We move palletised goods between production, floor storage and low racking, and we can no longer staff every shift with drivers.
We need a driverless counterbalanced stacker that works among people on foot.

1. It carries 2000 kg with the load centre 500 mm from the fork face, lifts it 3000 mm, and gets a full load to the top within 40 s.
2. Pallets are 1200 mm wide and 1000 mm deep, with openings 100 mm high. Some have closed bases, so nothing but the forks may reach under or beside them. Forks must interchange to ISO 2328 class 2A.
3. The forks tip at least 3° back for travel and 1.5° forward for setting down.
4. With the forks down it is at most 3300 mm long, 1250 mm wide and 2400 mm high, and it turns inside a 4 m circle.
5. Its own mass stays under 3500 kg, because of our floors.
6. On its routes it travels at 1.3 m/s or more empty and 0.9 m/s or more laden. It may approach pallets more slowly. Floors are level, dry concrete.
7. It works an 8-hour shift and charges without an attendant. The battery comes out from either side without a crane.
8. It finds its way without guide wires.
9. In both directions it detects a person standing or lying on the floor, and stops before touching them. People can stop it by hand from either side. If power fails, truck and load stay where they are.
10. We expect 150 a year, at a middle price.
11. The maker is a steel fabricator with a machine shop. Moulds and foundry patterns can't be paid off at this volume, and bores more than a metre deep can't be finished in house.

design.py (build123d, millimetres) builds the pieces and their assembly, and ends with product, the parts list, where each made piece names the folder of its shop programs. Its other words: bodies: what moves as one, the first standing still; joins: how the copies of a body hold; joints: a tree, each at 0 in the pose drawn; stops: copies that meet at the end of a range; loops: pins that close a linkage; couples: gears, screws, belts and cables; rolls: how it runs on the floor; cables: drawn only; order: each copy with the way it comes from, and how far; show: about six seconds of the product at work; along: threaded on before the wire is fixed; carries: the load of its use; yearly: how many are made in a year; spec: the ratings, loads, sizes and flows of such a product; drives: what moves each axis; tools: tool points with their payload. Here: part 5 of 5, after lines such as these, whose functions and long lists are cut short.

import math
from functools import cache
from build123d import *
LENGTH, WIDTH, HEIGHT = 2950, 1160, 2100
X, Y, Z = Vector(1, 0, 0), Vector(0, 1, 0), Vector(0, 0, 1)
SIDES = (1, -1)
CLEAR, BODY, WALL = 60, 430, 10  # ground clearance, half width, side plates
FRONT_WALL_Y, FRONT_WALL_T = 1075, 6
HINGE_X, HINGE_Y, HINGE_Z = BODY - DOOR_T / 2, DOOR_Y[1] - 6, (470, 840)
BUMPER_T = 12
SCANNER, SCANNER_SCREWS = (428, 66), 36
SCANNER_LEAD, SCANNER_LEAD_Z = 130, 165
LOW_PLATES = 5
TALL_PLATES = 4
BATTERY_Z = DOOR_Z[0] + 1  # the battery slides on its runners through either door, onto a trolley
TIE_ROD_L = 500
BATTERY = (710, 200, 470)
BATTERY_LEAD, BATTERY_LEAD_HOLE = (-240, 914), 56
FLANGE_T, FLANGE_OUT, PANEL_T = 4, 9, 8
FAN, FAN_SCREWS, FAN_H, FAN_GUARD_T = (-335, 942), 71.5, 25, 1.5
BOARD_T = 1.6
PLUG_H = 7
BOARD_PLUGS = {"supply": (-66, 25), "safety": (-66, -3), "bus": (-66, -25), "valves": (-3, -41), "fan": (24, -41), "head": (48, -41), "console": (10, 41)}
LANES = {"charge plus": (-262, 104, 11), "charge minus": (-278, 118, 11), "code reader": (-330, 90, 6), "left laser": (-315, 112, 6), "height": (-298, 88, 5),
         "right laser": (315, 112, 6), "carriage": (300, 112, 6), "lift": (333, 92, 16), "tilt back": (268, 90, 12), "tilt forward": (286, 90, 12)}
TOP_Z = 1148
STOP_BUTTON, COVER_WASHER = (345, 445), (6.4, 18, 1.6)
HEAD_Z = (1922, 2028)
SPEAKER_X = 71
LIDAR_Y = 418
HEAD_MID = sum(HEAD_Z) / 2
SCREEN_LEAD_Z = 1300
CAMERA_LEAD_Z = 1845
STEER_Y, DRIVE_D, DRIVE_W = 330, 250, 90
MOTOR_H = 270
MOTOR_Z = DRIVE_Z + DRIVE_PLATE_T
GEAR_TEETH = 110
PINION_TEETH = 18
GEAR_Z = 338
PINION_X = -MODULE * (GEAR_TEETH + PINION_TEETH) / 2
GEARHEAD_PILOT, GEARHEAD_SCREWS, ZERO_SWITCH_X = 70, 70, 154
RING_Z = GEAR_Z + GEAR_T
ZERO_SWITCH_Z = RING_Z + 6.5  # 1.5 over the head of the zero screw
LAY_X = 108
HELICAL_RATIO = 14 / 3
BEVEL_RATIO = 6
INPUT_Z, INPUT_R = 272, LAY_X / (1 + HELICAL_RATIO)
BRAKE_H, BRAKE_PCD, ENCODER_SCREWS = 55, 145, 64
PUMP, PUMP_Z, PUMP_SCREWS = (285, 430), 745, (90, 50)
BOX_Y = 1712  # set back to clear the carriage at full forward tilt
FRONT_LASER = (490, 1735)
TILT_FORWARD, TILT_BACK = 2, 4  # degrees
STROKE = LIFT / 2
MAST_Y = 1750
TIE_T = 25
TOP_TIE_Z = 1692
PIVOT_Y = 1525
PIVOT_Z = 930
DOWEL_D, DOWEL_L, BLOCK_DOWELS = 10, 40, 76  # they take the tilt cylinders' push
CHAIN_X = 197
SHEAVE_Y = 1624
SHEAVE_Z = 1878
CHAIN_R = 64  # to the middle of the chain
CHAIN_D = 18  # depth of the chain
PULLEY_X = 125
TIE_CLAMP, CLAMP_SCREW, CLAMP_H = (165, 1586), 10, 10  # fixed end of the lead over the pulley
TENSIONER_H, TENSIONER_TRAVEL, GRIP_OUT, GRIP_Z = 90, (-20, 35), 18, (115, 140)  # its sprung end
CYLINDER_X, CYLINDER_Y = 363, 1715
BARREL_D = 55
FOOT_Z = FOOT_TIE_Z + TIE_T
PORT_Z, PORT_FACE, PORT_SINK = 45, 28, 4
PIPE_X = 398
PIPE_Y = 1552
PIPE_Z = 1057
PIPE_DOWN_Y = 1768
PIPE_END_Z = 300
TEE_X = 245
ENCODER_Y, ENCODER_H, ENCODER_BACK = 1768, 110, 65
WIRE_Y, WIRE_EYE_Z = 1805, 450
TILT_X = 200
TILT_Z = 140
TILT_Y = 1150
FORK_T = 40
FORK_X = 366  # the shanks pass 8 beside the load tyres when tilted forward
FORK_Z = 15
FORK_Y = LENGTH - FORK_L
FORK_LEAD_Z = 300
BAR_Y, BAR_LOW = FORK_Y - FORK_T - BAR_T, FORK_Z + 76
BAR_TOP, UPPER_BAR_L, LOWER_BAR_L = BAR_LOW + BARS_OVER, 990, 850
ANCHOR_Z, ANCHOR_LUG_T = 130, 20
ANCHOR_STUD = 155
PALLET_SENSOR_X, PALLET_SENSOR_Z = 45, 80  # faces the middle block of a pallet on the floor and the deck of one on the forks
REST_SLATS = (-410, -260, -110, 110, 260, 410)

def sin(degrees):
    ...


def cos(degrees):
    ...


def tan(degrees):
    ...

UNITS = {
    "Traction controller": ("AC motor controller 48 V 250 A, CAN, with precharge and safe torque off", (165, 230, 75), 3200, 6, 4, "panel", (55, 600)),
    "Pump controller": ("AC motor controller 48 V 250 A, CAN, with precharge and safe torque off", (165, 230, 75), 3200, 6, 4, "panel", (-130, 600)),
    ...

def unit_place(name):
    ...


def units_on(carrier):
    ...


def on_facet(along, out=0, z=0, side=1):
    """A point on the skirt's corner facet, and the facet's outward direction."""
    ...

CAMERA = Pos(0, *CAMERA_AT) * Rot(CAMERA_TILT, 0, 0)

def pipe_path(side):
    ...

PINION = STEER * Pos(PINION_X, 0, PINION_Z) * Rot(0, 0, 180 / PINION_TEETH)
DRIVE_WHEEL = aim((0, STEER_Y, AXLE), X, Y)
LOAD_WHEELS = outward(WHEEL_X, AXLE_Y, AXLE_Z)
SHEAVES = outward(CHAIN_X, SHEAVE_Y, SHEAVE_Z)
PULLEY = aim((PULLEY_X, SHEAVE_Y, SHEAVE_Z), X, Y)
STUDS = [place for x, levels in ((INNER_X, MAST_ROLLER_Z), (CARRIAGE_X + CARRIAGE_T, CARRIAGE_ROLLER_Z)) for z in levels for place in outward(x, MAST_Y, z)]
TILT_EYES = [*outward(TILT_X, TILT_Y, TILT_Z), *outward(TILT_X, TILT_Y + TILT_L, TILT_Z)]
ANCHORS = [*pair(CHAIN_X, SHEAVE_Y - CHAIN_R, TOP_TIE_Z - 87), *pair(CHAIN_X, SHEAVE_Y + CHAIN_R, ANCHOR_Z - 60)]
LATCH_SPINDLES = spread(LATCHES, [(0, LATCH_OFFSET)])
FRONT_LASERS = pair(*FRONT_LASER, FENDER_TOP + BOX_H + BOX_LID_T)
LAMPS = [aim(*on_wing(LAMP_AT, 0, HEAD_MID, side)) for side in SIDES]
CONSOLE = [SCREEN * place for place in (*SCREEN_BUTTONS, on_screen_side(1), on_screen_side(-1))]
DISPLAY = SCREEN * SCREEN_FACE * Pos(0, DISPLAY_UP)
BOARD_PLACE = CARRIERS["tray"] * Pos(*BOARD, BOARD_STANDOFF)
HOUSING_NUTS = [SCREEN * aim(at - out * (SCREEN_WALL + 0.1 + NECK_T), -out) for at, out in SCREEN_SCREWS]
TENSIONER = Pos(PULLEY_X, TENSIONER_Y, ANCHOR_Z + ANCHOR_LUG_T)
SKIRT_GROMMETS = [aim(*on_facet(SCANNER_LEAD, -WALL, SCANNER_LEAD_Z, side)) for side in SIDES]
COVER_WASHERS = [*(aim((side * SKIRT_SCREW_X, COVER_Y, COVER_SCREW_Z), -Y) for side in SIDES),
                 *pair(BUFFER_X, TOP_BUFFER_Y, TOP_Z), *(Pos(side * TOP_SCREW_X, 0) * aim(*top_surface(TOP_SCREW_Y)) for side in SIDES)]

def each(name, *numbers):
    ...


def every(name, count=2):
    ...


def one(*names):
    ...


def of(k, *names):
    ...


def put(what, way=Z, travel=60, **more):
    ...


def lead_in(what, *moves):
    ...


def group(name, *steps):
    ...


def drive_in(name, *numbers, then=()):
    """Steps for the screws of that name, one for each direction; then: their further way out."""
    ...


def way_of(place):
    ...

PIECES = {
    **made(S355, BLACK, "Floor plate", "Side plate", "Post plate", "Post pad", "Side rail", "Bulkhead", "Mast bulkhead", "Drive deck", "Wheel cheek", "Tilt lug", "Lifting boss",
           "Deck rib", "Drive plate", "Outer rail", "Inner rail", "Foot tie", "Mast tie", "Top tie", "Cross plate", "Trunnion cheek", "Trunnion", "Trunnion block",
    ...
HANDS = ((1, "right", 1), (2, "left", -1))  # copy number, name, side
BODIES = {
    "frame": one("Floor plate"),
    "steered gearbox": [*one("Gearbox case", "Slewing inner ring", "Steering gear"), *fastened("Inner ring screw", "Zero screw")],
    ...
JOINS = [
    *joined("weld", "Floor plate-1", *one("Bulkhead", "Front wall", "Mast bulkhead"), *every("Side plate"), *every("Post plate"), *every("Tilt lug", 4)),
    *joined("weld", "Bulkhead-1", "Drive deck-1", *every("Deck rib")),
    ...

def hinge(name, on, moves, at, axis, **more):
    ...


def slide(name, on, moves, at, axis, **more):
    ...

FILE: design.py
JOINTS = [
    hinge("steer", "frame", "steered gearbox", (0, STEER_Y, RING_Z), Z, range=[-90, 90]),
    hinge("steering pinion", "frame", "steering pinion", PINION.position, Z),
    hinge("traction", "steered gearbox", "drive wheel", DRIVE_WHEEL.position, X),
    hinge("layshaft", "steered gearbox", "layshaft", (LAY_X, STEER_Y, INPUT_Z), Z),
    hinge("traction rotor", "steered gearbox", "traction rotor", (0, STEER_Y, GEAR_Z), Z),
    hinge("tilt", "frame", "outer mast", (0, PIVOT_Y, PIVOT_Z), X, range=[-TILT_FORWARD, TILT_BACK], after={"lift": 20}),
    slide("lift", "outer mast", "inner mast", (0, MAST_Y, PIVOT_Z), Z, range=[0, STROKE]),
    slide("carriage", "inner mast", "carriage", (0, MAST_Y, BAR_TOP), Z, range=[0, STROKE]),
    hinge("cable pulley", "inner mast", "cable pulley", PULLEY.position, X),
    slide("lead tensioner", "carriage", "lead tensioner", TENSIONER.position, Z, range=list(TENSIONER_TRAVEL), holds_by="load"),
    *[hinge(f"roller {k}", "inner mast" if k < 5 else "carriage", f"roller {k}", place.position, X) for k, place in enumerate(STUDS, 1)],
    *[joint for k, hand, side in HANDS for joint in (
        hinge(f"{hand} load wheel", "frame", f"{hand} load wheel", LOAD_WHEELS[k - 1].position, X),
        hinge(f"{hand} sheave", "inner mast", f"{hand} sheave", SHEAVES[k - 1].position, X),
        hinge(f"{hand} tilt barrel", "frame", f"{hand} tilt barrel", TILT_EYES[k - 1].position, X),
        slide(f"{hand} tilt rod", f"{hand} tilt barrel", f"{hand} tilt rod", TILT_EYES[k - 1].position, Y),
        hinge(f"{hand} door", "frame", f"{hand} door", (side * HINGE_X, HINGE_Y, HINGE_Z[0]), Z * side, range=[0, 100], after={f"{hand} latch": 90},
              holds_by=of(k, "Latch cam", "Side plate")),
        hinge(f"{hand} latch", f"{hand} door", f"{hand} latch", LATCH_SPINDLES[k - 1].position, X * side, range=[0, 90], holds_by=of(k, "Latch case", "Latch handle")),
    )],
]

COUPLES = [
    {"follows": "steering pinion", "drive": "steer", "ratio": -GEAR_TEETH / PINION_TEETH, "between": one("Steering pinion", "Steering gear")},
    {"follows": "layshaft", "drive": "traction", "ratio": BEVEL_RATIO, "between": one("Gearbox layshaft", "Gearbox output"), "unit": True},
    {"follows": "traction rotor", "drive": "layshaft", "ratio": -HELICAL_RATIO, "between": one("Gearbox input", "Gearbox layshaft"), "unit": True},
    {"follows": "carriage", "drive": "lift", "ratio": 1, "cable": True},  # by the two leaf chains
]


def lifted(stroke):
    """The cylinders' stroke, with the idlers that the chains and the carriage's lead turn."""
    return {"lift": stroke, **{idler: round(math.degrees(stroke / CHAIN_R)) for idler in ("right sheave", "left sheave", "cable pulley")}}


# The electrics and the oil
# 48 V  battery 200 Ah, 35 mm2: plus > 250 A fuse > main contactor > second contactor > traction and pump controllers (250 A peak each) > their motors
#       minus: both controllers > busbar of the fuse holder > battery; no pole lies on the chassis
# 48 V  second contactor > 60 A fuse, 10 mm2 > steering drive > busbar; one hybrid lead has the steering motor's phases and encoder; the zero switch is its home input
# 48 V  10 A fuse > key relay, 1.5 mm2 > key inputs of the three drives: they keep their logic alive and precharge their capacitors, and the contactors close
#       only when all three report 90% of the battery's volts
# 48 V  charging contacts, dead off the charger, 35 mm2 > 100 A fuse and busbar
# 48 V  10 A fuse and busbar, 2 x 1.5 mm2 > converter; the key switch closes its enable input
# 24 V  converter, 12.5 A, of which 10.5 are drawn: navigation computer, network switch, safety controller, output board, key relay's coil
#       safety controller, inputs on two channels: both stop buttons, the bumper strip, both corner scanners, both front lasers, the encoders of traction and steering,
#       and the fork tip sensors; it also reads the lift pressure and the mirror contacts, and doesn't reset while a contactor is stuck
#       its outputs switch both poles and find cross faults by test pulses: each contactor's coil (0.4 A), the drives' two torque-off inputs, and the brake (1.7 A),
#       which has no freewheel diode and closes in 50 ms on the output's 50 V clamp; two relay contacts in series switch the board's valve rail
#       a scanner or tip sensor stops the truck by its motor, then takes the torque off and closes the brake; stop buttons and bumper also drop both contactors
#       it switches the scanners' fields by speed and steering angle, and allows 1.5 m/s empty, 1.0 laden, and 0.3 forks first, where only 6% of braking grip is left
#       output board, 2.5 A: lowering and tilt valves, fan, lamps and speaker; its inputs read the push buttons
#       network switch, with supply in each lead: radio, lidar, obstacle camera, display (with the service sockets), code reader, computer, safety controller
#       one hybrid lead from the safety controller to the carriage's junction: pallet camera (its Ethernet is passed on), two pallet sensors, two fork tip sensors
#       CAN from the computer: output board; tilt sensor and height encoder; and in one line steering drive, pump controller, battery, traction controller
#       the height encoder reads the carriage itself, with 3250 of its 5000 mm out at full lift; if that stands still or the pressure falls, lowering ends before a chain slackens
# Oil   20 MPa: valve block > hose > tee > pipes > burst valves > lift cylinders, and back through the lowering valve; two hoses to the tilt cylinders
#       2000 kg take 16.3 MPa; the pressure transducer stops the pump at 110% of that load
# Leads of 6 mm and less have two cores or more. Looms are tied to the frame every 300; ties and plugs are left out
RED, DARK, ORANGE, GREY = "red rubber", "black rubber", "orange rubber", "dark grey rubber"


def cable(d, finish, *points):
    """Points are (body, place, direction)."""
    return {"d": d, "finish": finish, "through": [[body, [round(v, 2) for v in at], [round(v, 4) for v in way]] for body, at, way in points]}


def bends(d, *corners):
    """Points along straight runs with bends of four diameters; a word among the corners names the body that carries those after it."""
    body, spots = "frame", []
    for corner in corners:
        if isinstance(corner, str):
            body = corner
        else:
            spots.append((body, Vector(*corner)))
    runs = [b[1] - a[1] for a, b in zip(spots, spots[1:])]
    points = [(*spots[0], runs[0].normalized())]
    for k, (before, after) in enumerate(zip(runs, runs[1:]), 1):
        body, at = spots[k]
        reach = min(max(4 * d * tan(before.get_angle(after) / 2), d), before.length * (0.95 if k == 1 else 0.48), after.length * (0.95 if k == len(runs) - 1 else 0.48))
        points += [(body, at - before.normalized() * reach, before.normalized()), (body, at + after.normalized() * reach, after.normalized())]
    return [*points, (*spots[-1], runs[-1].normalized())]


def route(d, finish, *corners):
    return cable(d, finish, *bends(d, *corners))


def over_sheave(x):
    return [("inner mast", (x, SHEAVE_Y - CHAIN_R * cos(angle), SHEAVE_Z + CHAIN_R * sin(angle)), (0, sin(angle), cos(angle))) for angle in (0, 90, 180)]


def terminal(name, along=0, above=0):
    """A point on a unit's strip of terminals, or that far off it."""
    _, d, h = UNITS[name][1]
    return (unit_place(name) * Pos(along, d / 2 - 11, h + above)).position


def plug(name, along=0, above=30):
    return terminal(name, along), terminal(name, along, above)


def board_plug(name, z):
    at = (BOARD_PLACE * Pos(*BOARD_PLUGS[name], BOARD_T + PLUG_H)).position
    return at, (at.X, at.Y, z)


def behind(device, depth, lead=22):
    return (device * Pos(0, 0, -depth)).position, (device * Pos(0, 0, -depth - lead)).position


def tunnel(name, start):
    """From the drive bay, under the ballast and through the cable entry."""
    x, z, _ = LANES[name]
    return (x, start, z), (x, FRONT_WALL_Y + 50, z)


def from_safety(along, x, y, z):
    """From the safety controller, over the bulkhead and through the shelf's slot."""
    return (*plug(SAFETY, along, 24), (x, 600, 1045), (x, 575, z), (x, y, z))


def up_the_tower(x, y, z):
    """From over the tray, through the shelf's window and up inside the column."""
    return (x, 600, z), (x, y, z)


SAFETY, SWITCH, COMPUTER, JUNCTION = "Safety controller", "Network switch", "Navigation computer", "Carriage junction"
PUMP_TOP = PUMP_Z + 262
BATTERY_TOP, BATTERY_LEAD_Z = BATTERY_Z + BATTERY[2] + 62, BATTERY_LEAD[1] - 9
TIE_LEAD_Z, LUG_TOP = TOP_TIE_Z + TIE_T + 3, ANCHOR_Z + ANCHOR_LUG_T
DRIVE_LINKS = (("Traction controller", "Pump controller"), ("Pump controller", "Steering drive"))

CABLES = [
    # Lift chains, leaf chain BL544
    *[cable(CHAIN_D, "blackened steel", ("outer mast", ANCHORS[k - 1].position + Z * (ANCHOR_STUD + 35), Z), *over_sheave(side * CHAIN_X),
            ("carriage", ANCHORS[k + 1].position + Z * (ANCHOR_STUD + 35), -Z)) for k, _, side in HANDS],
    # 48 V
    *[route(11, finish, (x, 655, BATTERY_LEAD_Z), (x, 450, BATTERY_LEAD_Z), (x, 450, 829), terminal("Main fuse", x - UNITS["Main fuse"][6][0]))
      for finish, x in ((RED, BATTERY_LEAD[0] - 12), (DARK, BATTERY_LEAD[0] + 12))],
    route(11, RED, *plug("Main fuse", 48, 75), *plug("Main contactor", -22, 45)[::-1]),
    route(11, RED, *plug("Main contactor", 22, 45), *plug("Second contactor", -22, 45)[::-1]),
    route(11, RED, *plug("Second contactor", 0, 66), (-60, 403, 815), (-160, 407, 704), terminal("Pump controller", -30)),
    route(11, RED, *plug("Second contactor", 22, 42), (20, 427, 790), (20, 427, 704), terminal("Traction controller", -35)),
    route(11, DARK, *plug("Main fuse", 34, 75), (-190, 422, 704), terminal("Pump controller", -60)),
    route(11, DARK, terminal("Pump controller", -45, 5), (-175, 459, 765), (-5, 459, 765), terminal("Traction controller", -60, 5)),
    route(7, RED, *plug("Second contactor", -11, 60), (-60, 410, 870), *plug("Main fuse", 62, 92)[::-1]),
    route(4, RED, *plug("Main fuse", 70, 22), (-150, 475, 890), (108, 475, 890), *plug("Key relay", -12, 22)[::-1]),
    route(4, RED, *plug("Key relay", 12, 25), (131, 445, 735), *plug("Traction controller", 75, 17)[::-1]),
    *[route(4, finish, *plug(start, leaves, 14 + 6 * k), *plug(end, enters, 14 + 6 * k + 20 * n)[::-1])  # key supply and torque off, from drive to drive
      for k, (finish, terminals) in enumerate(((RED, ((-72, 76), (-74, 47))), (DARK, ((-48, 46), (-68, 26)))))
      for n, ((start, end), (leaves, enters)) in enumerate(zip(DRIVE_LINKS, terminals))],
    *[route(7, finish, *plug("Main fuse", along - 60, 55), *plug("Steering drive", along, 40)[::-1]) for finish, along in ((RED, -4), (DARK, 5))],
    route(7, DARK, *plug("Main fuse", 21, 27), (-214, 470, 1050), (-220, 600, 1050), (-260, 889, 1050), terminal("Converter")),
    *[route(11, finish, (14 * k - 7, 1180, CLEAR), (14 * k - 7, 1180, z + 110), (x, 1180, z + 110), (x, 1180, z), (x, y, z), (-335 - 14 * k, y, 330),
            (-335 - 14 * k, y, 440), (-335 - 14 * k, 400 + 14 * k, 600), (-335 - 14 * k, 400 + 14 * k, 829), (-266 - 13 * k, 400 + 14 * k, 829),
            terminal("Main fuse", -31 - 13 * k))
      for k, (finish, (x, z, _), y) in enumerate(((RED, LANES["charge plus"], 456), (DARK, LANES["charge minus"], 468)))],
    *[route(11, ORANGE, terminal("Traction controller", 30 + 18 * k, 5), (85 + 18 * k, 459, 775), (104 + 12 * k, 305 + 25 * k, 775), (104 + 12 * k, 305 + 25 * k, 655))
      for k in range(3)],
    *[route(11, ORANGE, terminal("Pump controller", 25 * k + 10, 5), (25 * k - 120, 459, 740), (25 * k - 120, 385 - 16 * k, 800), (25 * k - 120, 385 - 16 * k, 1055),
            (PUMP[0], PUMP[1] - 10 - 16 * k, 1055),
            (PUMP[0], PUMP[1] - 10 - 16 * k, PUMP_TOP)) for k in range(3)],
    route(10, ORANGE, *plug("Steering drive", 35, 50), (PINION_X, 434, 639), (PINION_X, STEER_Y + 58, 639)),
    # Drive bay
    route(5, GREY, (25, STEER_Y, 768), (60, STEER_Y, 768), (55, 440, 768), (55, 440, 704), terminal("Traction controller")),
    route(5, GREY, (ZERO_SWITCH_X, STEER_Y, ZERO_SWITCH_Z + 92), (ZERO_SWITCH_X, STEER_Y, 485), (ZERO_SWITCH_X, 450, 485), (-345, 450, 485), (-345, 450, 639),
          terminal("Steering drive", -35)),
    route(4, DARK, *plug("Converter", 70, 48), (-100, 790, 1064), (-100, 600, 1064), (-82, 570, 1038), (-82, 505, 1038), (-82, 490, 905), (120, 468, 905), *plug("Key relay", 0, 29)[::-1]),
    *[route(5, DARK, *board_plug("valves", 1020 + 6 * k), (212, 600, 1020 + 6 * k), (212, 510, 1020 + 6 * k), (195, 345 - 8 * k, 1020 + 6 * k), (195, 345 - 8 * k, 800),
            (PUMP[0] + x, 345 - 8 * k, 800), (PUMP[0] + x, 345 - 8 * k, PUMP_Z + 18))
      for k, x in enumerate((-42, 0, 42))],
    route(4, DARK, *board_plug("fan", 1060), (254, 580, 1060), (FAN[0], 580, 1060), (FAN[0], 532, 1060), (FAN[0], 532, FAN[1] + 40)),
    route(6, GREY, *plug(COMPUTER, -60, 45), (-300, 460, 1071), (-300, 460, 700), (-322, 460, 639), terminal("Steering drive", -12)),
    route(6, GREY, *plug("Steering drive", 18, 25), (-240, 459, 680), (-215, 440, 725), (-145, 440, 725), terminal("Pump controller", -15, 3)),
    route(6, GREY, *plug("Pump controller", 70, 22), (40, 442, 704), terminal("Traction controller", -15)),
    route(5, GREY, (BATTERY_LEAD[0], 690, BATTERY_TOP), (BATTERY_LEAD[0], 690, 942), (BATTERY_LEAD[0], 600, 926), (BATTERY_LEAD[0], 392, 926), (-75, 392, 704),
          terminal("Pump controller", 55)),
    # On the tray
    route(5, GREY, *plug(SAFETY, 30, 42), *plug(SWITCH, 50, 57)[::-1]),
    route(5, DARK, *plug("Converter", -40, 35), *plug(COMPUTER, -30, 25)[::-1]),
    route(5, DARK, *plug("Converter", 20, 32), *plug(SAFETY, -40, 27)[::-1]),
    route(5, DARK, *plug("Converter", 60, 22), *plug(SWITCH, -40, 32)[::-1]),
    route(6, DARK, *plug("Converter", 40, 42), (-220, 790, 1058), (164, 790, 1058), *board_plug("supply", 1058)[::-1]),
    route(5, GREY, *plug(COMPUTER, 60, 30), *plug(SWITCH, -30, 50)[::-1]),
    route(5, GREY, *plug(SWITCH, 40, 22), *plug("Radio", 0, 27)[::-1]),
    route(5, GREY, *plug(COMPUTER, 95, 55), *board_plug("bus", 1081)[::-1]),
    route(6, DARK, *plug(SAFETY, 42, 26), *board_plug("safety", 1047)[::-1]),
    # Stop circuit
    route(6, DARK, *from_safety(76, 76, 500, 1035), (76, 500, 930), (60, STEER_Y + 20, 880), (45, STEER_Y + 20, 830), (45, STEER_Y + 20, MOTOR_Z + MOTOR_H + BRAKE_H)),
    route(5, DARK, *from_safety(-72, -72, 515, 1012), (-72, 515, 930), (-50, 438, 900), *plug("Main contactor", 10, 29)[::-1]),
    route(5, DARK, *from_safety(58, 58, 515, 1012), (58, 515, 930), (56, 438, 900), *plug("Second contactor", 11, 29)[::-1]),
    route(4, DARK, *from_safety(84, 84, 510, 1020), (84, 510, 940), (90, 440, 890), (90, 440, 790), (69, 436, 750), *plug("Traction controller", 14, 26)[::-1]),
    route(5, GREY, *from_safety(2, 2, 505, 1012), (2, 505, 930), (-45, STEER_Y, 900), (-45, STEER_Y, 768), (-25, STEER_Y, 768)),
    route(5, GREY, *from_safety(-14, -14, 510, 1012), (-14, 510, 950), (PINION_X, STEER_Y + 44, 930), (PINION_X, STEER_Y + 44, MOTOR_Z + 235)),
    route(4, GREY, *plug(SAFETY, 90, 36), (206, 600, 1050), (206, 505, 1050), (206, 505, 900), (150, PUMP[1], 830), (150, PUMP[1], PUMP_Z), (PUMP[0] - 115, PUMP[1], PUMP_Z)),
    *[route(5, DARK, *plug(SAFETY, side * 8, 70), (side * STOP_BUTTON[0], 600, 1085), (side * STOP_BUTTON[0], 500, 1075), (side * STOP_BUTTON[0], STOP_BUTTON[1], 1075),
            (side * STOP_BUTTON[0], STOP_BUTTON[1], TOP_Z - 45)) for side in SIDES],
    *[route(6, DARK, (side * (SCANNER[0] - 35), SCANNER[1], SCANNER_LEAD_Z), *(on_facet(SCANNER_LEAD, out, SCANNER_LEAD_Z, side)[0] for out in (18, -50)),
            (side * 385, 300, SCANNER_LEAD_Z), (side * 385, 455, SCANNER_LEAD_Z), (side * 385, 455, 440),
            (side * 405, 420, 520), (side * 405, 420, 1040), (side * 385, 600, 1040), *plug(SAFETY, side * 20, 45)[::-1]) for side in SIDES],
    route(5, DARK, (-30, BUMPER_T, CLEAR + 5), (-30, 70, CLEAR + 5), (-230, 70, 90), (-372, 200, 140), (-372, 455, 140), (-372, 455, 440), (-396, 430, 520),
          (-396, 430, 1050), (-380, 610, 1050), *plug(SAFETY, -30, 55)[::-1]),
    # Tower
    route(6, GREY, *plug(SWITCH, -20, 62), (-60, 640, 1068), *up_the_tower(-60, 440, 1030), (-31.5, 440, 1160), (-31.5, 440, SCREEN_LEAD_Z), (-31.5, 372, SCREEN_LEAD_Z),
          (-31.5, 372, 1380), (-31.5, 343, 1380)),
    route(3, DARK, *plug("Converter", -20, 30), (-110, 780, 1046), *up_the_tower(-35, 425, 1030), (-26.7, 425, 1160), (-26.7, 425, SCREEN_LEAD_Z),
          (-26.7, 360, SCREEN_LEAD_Z), *behind(CONSOLE[6], 30)[::-1]),
    route(6, GREY, *plug(SWITCH, -10, 54), (-45, 640, 1060), *up_the_tower(-45, 455, 1020), (-15, 455, 1160), (0, 440, CAMERA_LEAD_Z), (0, 375, CAMERA_LEAD_Z),
          (CAMERA * Pos(0, 45, 0)).position, (CAMERA * Pos(0, 22, 0)).position),
    route(6, GREY, *plug(SWITCH, 0, 46), (-30, 640, 1052), *up_the_tower(-25, 465, 1020), (-15, 465, 1540), (-15, 445, 1940), (0, LIDAR_Y, 1985), (0, LIDAR_Y, HEAD_Z[1])),
    *[route(4, DARK, *board_plug("head", 1035), *up_the_tower(x, 462, 1022), (x, 462, 1540), (x, 430, 1860), (x, 430, HEAD_MID), *end[::-1])
      for x, end in ((14, behind(LAMPS[1], 30)), (19, [(SPEAKER_X, 326, HEAD_MID), (SPEAKER_X, 370, HEAD_MID)]), (24, behind(LAMPS[0], 30)))],
    route(6, DARK, *board_plug("console", 1070), (40, 660, 1070), *up_the_tower(40, 435, 1034), (30, 435, 1160), (30, 435, SCREEN_LEAD_Z), (30, 372, SCREEN_LEAD_Z),
          (30, 372, 1225), *behind(CONSOLE[4], 30, 42)[::-1]),
    *[route(3, DARK, *behind(CONSOLE[k + 1] * Pos(0, 3), 30), *behind(CONSOLE[k] * Pos(0, -3), 30)[::-1]) for k in (1, 2, 3)],
    *[route(4, GREY, *behind(CONSOLE[k], 25, 40), (x, 365, 1380), (x, 343, 1380)) for k, x in ((0, -110), (5, 110))],
    # Through the tunnels to the front
    route(6, GREY, *plug(SWITCH, 10, 38), (-210, 790, 1044), (-365, 790, 1044), (-365, 505, 1030), (-385, 505, 860), (-385, 505, 360), (-330, 495, 200),
          *tunnel("code reader", 495), (-200, 1125, 250), (0, 1125, 250), (0, 1354, 250), terminal("Code reader")),
    *[route(6, GREY, *plug(SAFETY, side * 65, 30), (side * 150, 790, 1040), (side * 374, 790, 1022), (side * 374, 580, 1022), (side * 388, 488, 1022),
            (side * 388, 488, 360), (side * 315, 482, 220), *tunnel(f"{hand} laser", 482), (side * 372, 1390, 112), (side * 372, 1390, 265), (side * 372, 1540, 265),
            (side * 396, 1640, 265), (side * 400, BOX_Y, 265), (side * FRONT_LASER[0], BOX_Y, 265), (side * FRONT_LASER[0], FRONT_LASER[1], 400),
            FRONT_LASERS[k - 1].position) for k, hand, side in HANDS],
    route(5, GREY, *plug(COMPUTER, -90, 32), (-350, 590, 1058), (-350, 472, 1058), (-378, 472, 800), (-378, 472, 360), (-298, 475, 200), *tunnel("height", 475),
          (-298, 1485, 88), (-298, 1485, 400), "outer mast", (-200, 1500, 550), *plug("Tilt sensor", -10, 28)[::-1]),
    route(5, GREY, "outer mast", *plug("Tilt sensor", 10, 22), (-100, 1604, 544), (-100, 1604, 450), (-60, 1590, 400), (0, 1590, 130), (0, ENCODER_Y - ENCODER_BACK, 130)),
    cable(1, "steel", ("outer mast", (0, WIRE_Y, FOOT_Z + ENCODER_H + 12), Z), ("carriage", (0, WIRE_Y, WIRE_EYE_Z - 5), Z)),
    # To the carriage: a slack loop for the tilt, up the mast, from the clamp over the pulley to the tensioner, and in a slack loop to the junction
    cable(6, DARK, *bends(6, *plug(SAFETY, 50, 36), (150, 815, 1048), (362, 800, 1032), (362, 580, 1032), (388, 502, 1032), (388, 502, 360), (300, 495, 220),
                          *tunnel("carriage", 495), (364, 1375, 112), (364, 1375, 265), (364, 1500, 265), (364, 1530, 150),
                          "outer mast", (352, 1635, 150), (348, 1660, 420), (348, 1660, TOP_TIE_Z - 12), (272, 1609, TOP_TIE_Z - 12), (272, 1609, TIE_LEAD_Z),
                          (225, TIE_CLAMP[1], TIE_LEAD_Z), (PULLEY_X, TIE_CLAMP[1], TIE_LEAD_Z), (PULLEY_X, TIE_CLAMP[1] - 6, TIE_LEAD_Z + 40)),
          *over_sheave(PULLEY_X),
          *bends(6, "lead tensioner", (PULLEY_X, SHEAVE_Y + CHAIN_R, LUG_TOP + GRIP_Z[1]), (PULLEY_X, SHEAVE_Y + CHAIN_R, LUG_TOP + 35),
                 "carriage", (75, SHEAVE_Y + CHAIN_R, LUG_TOP + 35), (75, 1790, LUG_TOP + 35), (75, 1790, 310), (terminal(JUNCTION).X, terminal(JUNCTION).Y, 310), terminal(JUNCTION))),
    route(5, GREY, "carriage", *plug(JUNCTION, 5, 50), *plug("Pallet camera", 5, 30)[::-1]),
    *[route(4, DARK, "carriage", *plug(JUNCTION, -6, 36 + 8 * k), (side * PALLET_SENSOR_X + 14, BAR_Y - 13, 255), (side * PALLET_SENSOR_X + 14, BAR_Y - 13, PALLET_SENSOR_Z + 20),
            (side * PALLET_SENSOR_X, BAR_Y - 13, PALLET_SENSOR_Z), (side * PALLET_SENSOR_X, BAR_Y - FLANGE_T, PALLET_SENSOR_Z)) for k, _, side in HANDS],
    *[route(4, DARK, "carriage", *plug(JUNCTION, 10, 60 + 8 * k), (side * 280, BAR_Y + 12, FORK_LEAD_Z + 60), (side * FORK_X, BAR_Y + 12, FORK_LEAD_Z),
            (side * FORK_X, FORK_Y - FORK_T, FORK_LEAD_Z)) for k, _, side in HANDS],
    # Hoses
    route(16, DARK, (342, 508, PUMP_Z - 45), (342, 508, 300), (333, 455, 220), *tunnel("lift", 455), (285, 1350, 92), (285, 1485, 92), (285, 1485, 300),
          (362, 1474, 560), (362, 1474, 900), "outer mast", (362, 1466, PIPE_Z), (TEE_X, 1466, PIPE_Z), (TEE_X, PIPE_Y - 29, PIPE_Z)),
    *[route(12, DARK, (PUMP[0] + 70, y, PUMP_Z), (402, y, PUMP_Z), (402, y, 520), (380, y, 430), (380, y, 350), (LANES[name][0], y - 20, 230), *tunnel(name, y - 20),
            (LANES[name][0], TILT_Y - 30 + port, 250), "right tilt barrel", (TILT_X, TILT_Y + port, 250), (TILT_X, TILT_Y + port, TILT_Z + 48))
      for name, y, port in (("tilt back", 458, 70), ("tilt forward", 473, 170))],

    *[route(12, DARK, "right tilt barrel", (TILT_X - 10, TILT_Y + port, TILT_Z + 41), (TILT_X - 80, TILT_Y + port, TILT_Z + 41), "left tilt barrel",
            (80 - TILT_X, TILT_Y + port, TILT_Z + 41), (10 - TILT_X, TILT_Y + port, TILT_Z + 41)) for port in (70, 170)],
    *[route(10, DARK, "outer mast", pipe_path(side)[-1], (side * PIPE_X, PIPE_DOWN_Y, 250), (side * CYLINDER_X, 1812, 215), (side * CYLINDER_X, 1812, FOOT_Z + PORT_Z),
            (side * CYLINDER_X, CYLINDER_Y + BARREL_D / 2 - PORT_SINK + 32, FOOT_Z + PORT_Z)) for side in SIDES],
]


def roller_steps(numbers):
    return [put(what, way_of(STUDS[n - 1])) for n in numbers for what in (f"Roller shim-{n}", of(n, "Roller core", "Roller"), f"Thrust pad-{n}")]


def tilt_pin_steps(k, side, *way_out):
    return [lead_in(f"Tilt pin-{k}", X * side * 70, *way_out), lead_in(f"End washer-{k + 3}", -X * side * 10, *way_out), *drive_in("End screw", k + 3, then=way_out)]


ORDER = [
    group("chassis", put("Floor plate-1"), put("Bulkhead-1", -Y), put("Drive deck-1", -Y), put(every("Deck rib"), -Y), put("Front wall-1"), put("Mast bulkhead-1"), put(every("Tilt lug", 4)),
          *[step for k, hand, side in HANDS for step in (
              group(f"{hand} door", put(f"Door-{k}"), *(put(of(n, "Hinge pin", "Hinge knuckle"), Y) for n in (2 * k - 1, 2 * k))),
              group(f"{hand} side", put(f"Side plate-{k}"), put(f"Ledge-{k}", -X * side), put(f"Door stop-{k}", -X * side), put(f"Lifting boss-{k}", X * side),
                    put(f"@{hand} door", X * side)),
              put(f"@{hand} side", X * side), put(f"Post plate-{k}", X * side), put(f"Post pad-{k}", -X * side), put(f"Side rail-{k}", X * side), put(f"Fender-{k}", X * side, 150),
              put(f"Wheel cheek-{k}", X * side), put(f"Wheel box-{k}"), put(f"Box lid-{k}"))],
          put("Skirt-1", -Y)),
    put("@chassis"), *[put(f"Box grommet-{k}", -X * side, 30) for k, _, side in HANDS],
    *[put(f"Skirt grommet-{k}", way_of(place), 20) for k, place in enumerate(SKIRT_GROMMETS, 1)], put([*every("Side grommet"), "Battery grommet-1"], -Y, 30),
    put(every("Deck trim"), Z, 35), put(one("Right cable entry", "Left cable entry"), -Y, 15), put(every("Dowel", 4), Z, 25),
    *[step for k, hand, side in HANDS for step in (
        put(of(k, "Latch case", "Latch handle"), X * side), *drive_in("Latch screw", *range(4 * k - 3, 4 * k + 1), then=[-X * side * 50, Z * 400]),
        *(lead_in(copy, -X * side * 60, Z * 400) for copy in of(k, "Latch cam", "Cam washer")),
        *drive_in("Cam screw", k, then=[-X * side * 50, Z * 400]))],
    lead_in("End counterweight-1", -Y * 150, Z * 1100),
    *[lead_in(f"Tall counterweight-{k}", -Y * 100, Z * 1100) for k in range(TALL_PLATES - 1, 0, -1)],
    *[put(f"Low counterweight-{k}", Z, 1100) for k in range(LOW_PLATES, 0, -1)],
    put(every("Battery runner"), Z, 750), put(every("Runner sleeve", 4), Z, 20), *drive_in("Runner screw"), *drive_in("Ballast bolt", then=[Z * 500]),
    put(every("Tie rod"), -Y, TIE_ROD_L), put(every("Tie nut"), -Y),
    *[step for k, hand, side in HANDS for step in (
        group(f"{hand} wheel", put(f"Wheel hub-{k}"), put(of(k, "Tyre band", "Load tyre"), X * side, 130), put(of(2 * k, "Wheel bearing inner", "Wheel bearing outer"), -X * side),
              put(f"Wheel spacer-{k}", X * side, 120), put(of(2 * k - 1, "Wheel bearing inner", "Wheel bearing outer"), X * side),
              put(f"Wheel collar-{2 * k - 1}", X * side), put(f"Wheel collar-{2 * k}", -X * side)),
        put(f"@{hand} wheel", Y, 250), put(f"Axle-{k}", X * side, 180))],
    *drive_in("Axle screw"),
    group("power panel", put("Power panel-1"), put(one(*units_on("panel")), -Y), *drive_in("Controller screw")),
    put("@power panel", -Y, 200), *drive_in("Panel screw"),
    put("Fan-1", -Y), put("Fan guard-1", -Y), *drive_in("Fan screw"), put("Fan guard-2", Y), *drive_in("Outlet screw"),
    group("drive unit", put(one("Gearbox case", "Gearbox input", "Gearbox layshaft", "Gearbox output")), put(one("Drive rim", "Drive tyre"), -X, 200),
          *drive_in("Wheel screw"),
          put("Steering gear-1"), *drive_in("Zero screw"), put(one("Slewing inner ring", "Slewing outer ring")), *drive_in("Inner ring screw"),
          put("Drive plate-1"), *drive_in("Outer ring screw"), put(one("Steering motor", "Steering shaft"), Z, 120), *drive_in("Gearhead screw"),
          put("Steering pinion-1", -Z), put("End washer-8", -Z), *drive_in("End screw", 8), lead_in("Nip guard-1", -Z * 16, -X * 120), *drive_in("Nip screw"),
          put("Zero switch-1", Z, 80), put("Lock nut-1", Z, 40),
          put(one("Traction stator", "Traction rotor"), Z, 130), *drive_in("Motor screw"), put(one("Brake magnet", "Brake disc")), *drive_in("Brake screw"),
          put("Motor encoder-1"), *drive_in("Encoder screw")),
    lead_in("@drive unit", Z * 25, -Y * 40, Z * 1100), *drive_in("Drive bolt"),
    put(one("Valve block", "Oil tank", "Pump motor"), -Y, 200), *drive_in("Pump screw"),
    put("Code reader-1"), *drive_in("Reader screw"), put("Charging contacts-1", -Z, 20), *drive_in("Contact screw"),
    group("carriage", put(every("Carriage cheek")), put(one("Upper bar", "Lower bar"), Y), put(every("Anchor lug"), -Y, 150),
          *[put(each("Roller stud", k + 4, k + 6), X * side) for k, _, side in HANDS],
          *roller_steps(range(5, 9)), put(one("Tensioner case", "Tensioner rod")), put("Wire eye-1", -Y),
          put(one(*units_on("bar"))), put(one("Right pallet sensor", "Left pallet sensor"), -Y), *drive_in("Sensor screw"),
          *[step for n in (3, 4) for step in (group(f"anchor {n}", put(f"Chain anchor-{n}"), put(f"Anchor nut-{3 * n - 2}", -Z, 110)), put(f"@anchor {n}", Z, 100),
                                              put(f"Anchor nut-{3 * n - 1}", -Z), put(f"Anchor nut-{3 * n}", -Z))],
          *[put(of(k, "Fork", "Fork tip sensor"), X * side, 200) for k, _, side in HANDS],
          put(every("Lock pin"), Z, 70),
          group("backrest", put("Backrest frame-1"), put("Backrest bar-1", Y), put(every("Backrest slat", len(REST_SLATS)), Y)),
          put("@backrest", Z, 150), *drive_in("Backrest bolt")),
    group("inner mast", put("Crown plate-1"), put(every("Sheave lug", 5), -Z), put("Crown band-1", -Z), put(every("Inner rail"), -Z), put(every("Inner tie"), -Y),
          *[put(each("Roller stud", k, k + 2), X * side) for k, _, side in HANDS],
          *roller_steps(range(1, 5)),
          *[step for k, hand, side in HANDS for step in (
              group(f"{hand} sheave", put(f"Sheave-{k}"), put(of(2 * k, "Sheave bearing inner", "Sheave bearing outer"), -X * side), put(f"Sheave spacer-{k}", X * side),
                    put(of(2 * k - 1, "Sheave bearing inner", "Sheave bearing outer"), X * side)),
              put(f"@{hand} sheave", -Z, 150), put(each("Sheave collar", 2 * k - 1, 2 * k), -Z, 100), put(f"Sheave pin-{k}", X * side, 90),
              put(f"End washer-{k}", -X * side, 10), *drive_in("End screw", k))],
          lead_in(one("Pulley hub", "Pulley wheel"), X * 7.4, -Z * 200), put("End washer-3", -X), *drive_in("End screw", 3),
          put("@carriage", -Z, 600)),
    group("mast", put(every("Outer rail")), put([*one("Foot tie", "Top tie"), *every("Mast tie")], -Y, 100), put("Cross plate-1", -Y), put(each("Tilt lug", 5, 6, 7, 8), -Y),
          put(one("Right gusset", "Left gusset")), *[step for k, _, side in HANDS for step in (put(f"Trunnion cheek-{k}", -Y), put(f"Trunnion-{k}", X * side))],
          *[step for k, hand, side in HANDS for step in (
              group(f"{hand} ram", put(f"Piston-{k}"), put(f"Piston seal-{k}", -Z), {"put": each("Guide ring", 2 * k - 1, 2 * k), "in_place": "wound"}, put(f"Lift rod-{k}")),
              group(f"{hand} gland", put(f"Gland-{k}"), put(f"Rod bush-{k}"), put(f"Wiper-{k}")),
              group(f"{hand} cylinder", put(f"Lift barrel-{k}"), put(f"Cylinder foot-{k}", -Z), put(f"Cylinder head-{k}"), put(f"@{hand} ram", Z, 1700),
                    put(f"@{hand} gland", Z, 220)),
              put(f"@{hand} cylinder", X * side, 100), put(f"Cylinder strap-{k}", X * side, 80),
              group(f"anchor {k}", put(f"Chain anchor-{k}"), put(f"Anchor nut-{3 * k - 2}", -Z, 140)), put(f"@anchor {k}", Z, 130),
              put(f"Anchor nut-{3 * k - 1}", -Z, 100), put(f"Anchor nut-{3 * k}", -Z, 100),
              group(f"{hand} block", put(f"Trunnion block-{k}"), put(of(k, "Pivot bearing outer", "Pivot bearing inner"), -X * side)),
              put(f"Trunnion shim-{k}", X * side), put(f"@{hand} block", X * side))],
          *drive_in("Foot screw"), *drive_in("Strap screw"), put(every("Burst valve"), Y), put(one("Tee", "Pipe saddle", "Height encoder", "Tilt sensor")),
          *drive_in("Fitting screw"), *drive_in("Wire screw"), *drive_in("Inclinometer screw"),
          put("Right pipe-1", X, 100), put("Left pipe-1", -X, 700), *[lead_in(f"Pipe clip-{k}", -Z * 140, Y * 100) for k in (1, 2)], *drive_in("Clip screw"),
          put("Lead clamp-1"), *drive_in("Clamp screw"), put("@inner mast", Z, 2000), *drive_in("Rod bolt")),
    *[step for k, _, side in HANDS for step in (put(of(k, "Tilt barrel", "Tilt rod"), Y, 800), *tilt_pin_steps(k, side, Z * 1000))],
    lead_in("@mast", Z * (DOWEL_L / 2 + 2), Y * 600), *drive_in("Block screw", then=[-Y * 150, Z * 1200]),
    *[step for k, _, side in HANDS for step in tilt_pin_steps(k + 2, side, Z * 100, -Y * 150, Z * 900)],
    put(every("Front laser")), *drive_in("Laser screw"),
    put("Battery-1", Z, 750), *drive_in("Battery screw"),
    group("tray", put("Tray-1"), put(one(*units_on("tray"))), *drive_in("Module screw"), put(every("Board spacer", 4)), put("Output board-1"), *drive_in("Board screw")),
    put("@tray", Z, 200), *drive_in("Tray screw"),
    group("console", put("Screen housing-1"), put(one("Display", "Display glass"), way_of(DISPLAY)), *drive_in("Display screw"),
          *[step for k, (copy, place) in enumerate(zip(["Service socket-1", *every("Push button", 4), "Service socket-2", "Key switch-1"], CONSOLE), 1)
            for step in (put(copy, way_of(place), 35), put(f"Small panel nut-{k}", -way_of(place), 32))]),
    group("head lid", put("Head lid-1"), put("Lidar-1"), *drive_in("Lidar screw")),
    group("tower", put("Tower shelf-1"), put(every("Shelf gusset"), -Y), put(every("Stop sleeve")), put("Column-1"),
          put("Screen back-1", -Y), *[put(f"Housing nut-{k}", way_of(place), 20) for k, place in enumerate(HOUSING_NUTS, 1)],
          put("Column cap-1"), put("Neck-1"), put("Neck back-1", Y), put("Camera bracket-1", -Y),
          put("Head floor-1"), put("Head back-1"), put("Head band-1", -Y, 250), put("Shelf trim-1", -Z, 20), put("Slot trim-1", -Y, 20),
          *[step for k, place in enumerate(LAMPS, 1) for step in (put(f"Lamp-{k}", way_of(place), 35), put(f"Large panel nut-{k + 2}", -way_of(place), 32))],
          put("Speaker-1", Z, 120), *drive_in("Speaker screw"), put(every("Head spacer", 4)), *drive_in("Post screw"),
          put("@head lid"), *drive_in("Lid screw"),
          put(every("Tower grommet", 3), -Y, 140), put("Obstacle camera-1", -Y, 120), *drive_in("Camera screw"), put("@console", -Y, 120), *drive_in("Housing screw"),
          put([*every("Short buffer"), *every("Long buffer")], Z, 20)),
    put("@tower", Z, 300), *drive_in("Shelf bolt"),
    put([*every("Bumper bracket"), *every("Cover tab")], Y, 20), *drive_in("Skirt screw"),
    group("bumper", put("Bumper plate-1"), put("Bumper strip-1", -Z), *drive_in("Bumper screw"), *drive_in("Lug screw")),
    put("@bumper", -Z, 30), put(every("Tip pad"), -Z, 20), *drive_in("Bumper bolt"), *drive_in("Bracket bolt"), *drive_in("Pad bolt"),
    *[step for k, hand, side in HANDS for step in (
        group(f"{hand} scanner", put(f"{hand.title()} scanner guard-1"), put(f"Scanner hood-{k}"), put(f"Corner scanner-{k}", -Z, 140),
              *drive_in("Scanner screw", *range(4 * k - 3, 4 * k + 1))),
        put(f"@{hand} scanner", Z, 100))],
    *drive_in("Guard screw"),
    group("top cover", put("Top cover-1"), put(every("Stop button")), put(every("Large panel nut"), -Z)),
    lead_in("@top cover", Z * 150, Y * 200), put("Rear cover-1", -Y, 450),
    *[put(f"Cover washer-{k}", way_of(place), 20) for k, place in enumerate(COVER_WASHERS, 1)], put(every("Sealing washer"), Z, 20),
    *drive_in("Top cover screw"), *drive_in("Rear cover screw"),
    put("Pendant-1"),
]

LOAD_CENTRE = (0, FORK_Y + 500, FORK_Z + FORK_T)

product = {
    "name": "Driverless counterbalanced stacker, 2000 kg",
    "yearly": 150,
    "pieces": PIECES,
    "bodies": BODIES,
    "joins": JOINS,
    "joints": JOINTS,
    "couples": COUPLES,
    "loops": [{"between": [f"{hand} tilt rod", "outer mast"], "at": list(TILT_EYES[k + 1].position), "axis": list(X)} for k, hand, _ in HANDS],
    "stops": [
        {"joint": "lift", "at": 0, "between": one("Piston", "Cylinder foot")},
        {"joint": "lift", "at": STROKE, "between": one("Piston", "Gland")},
        *[{"joint": f"{hand} door", "at": 0, "between": of(k, "Door", "Door stop")} for k, hand, _ in HANDS],
    ],
    "rolls": {"along": list(Y), "wheels": [["traction", "Drive tyre-1"], *[[f"{hand} load wheel", f"Load tyre-{k}"] for k, hand, _ in HANDS]], "driven_by": "traction"},
    "drives": [
        # 13 N m x 28 x 0.92; 1.5 m/s on the wheel is 690 degrees a second
        {"joint": "traction", "by": one("Traction stator", "Traction rotor"), "rated": 335, "peak": 900, "speed": 690, "brake": True, "with": "steer"},
        # 2.4 N m x 35 x 110 / 18 x 0.85
        {"joint": "steer", "by": one("Steering motor", "Steering shaft"), "rated": 435, "peak": 1100, "speed": 84},
        # two bores of 45, less 5% friction, at 18 MPa, where the relief valve begins to open, and at its 20 MPa; 2000 kg need 49 kN with rollers and chains
        {"joint": "lift", "by": one("Lift barrel", "Lift rod"), "rated": 54400, "peak": 60400, "speed": 70, "brake": True},
        # two cylinders 55/30, 790 from the trunnions, on their weaker rod side: 12 MPa, and 16 at the tilt valve's relief
        {"joint": "tilt", "by": one("Tilt barrel", "Tilt rod"), "rated": 31000, "peak": 42000, "speed": 1.5, "brake": True},
    ],
    "tools": [{"on": "Fork-1", "at": list(LOAD_CENTRE), "payload_kg": 2000}],
    "carries": [{"on": every("Fork"), "newtons": 19620}],
    "cables": CABLES,
    "order": ORDER,
    "show": [
        {"move": {"traction": -360}, "seconds": 1},
        {"move": lifted(120), "seconds": 0.4},
        {"move": {"tilt": TILT_BACK}, "seconds": 0.4},
        {"move": {"traction": 0}, "seconds": 0.8},
        {"move": {"steer": 90}, "seconds": 0.5},
        {"move": {"steer": 0, "tilt": 0}, "seconds": 0.5},
        {"move": lifted(STROKE), "seconds": 1.7},
        {"move": lifted(0), "seconds": 1.2},
    ],
    "spec": {"size": [WIDTH, LENGTH, HEIGHT], "grams": 3100000, "volts": 48, "run_hours": 8,
             "flows": [{"of": "hydraulic oil", "bar": 200, "in": [TEE_X, PIPE_Y - 27, PIPE_Z], "out": [side * PIPE_X, PIPE_DOWN_Y, PIPE_END_Z + 2], "bore": 6}
                       for side in SIDES]},
}
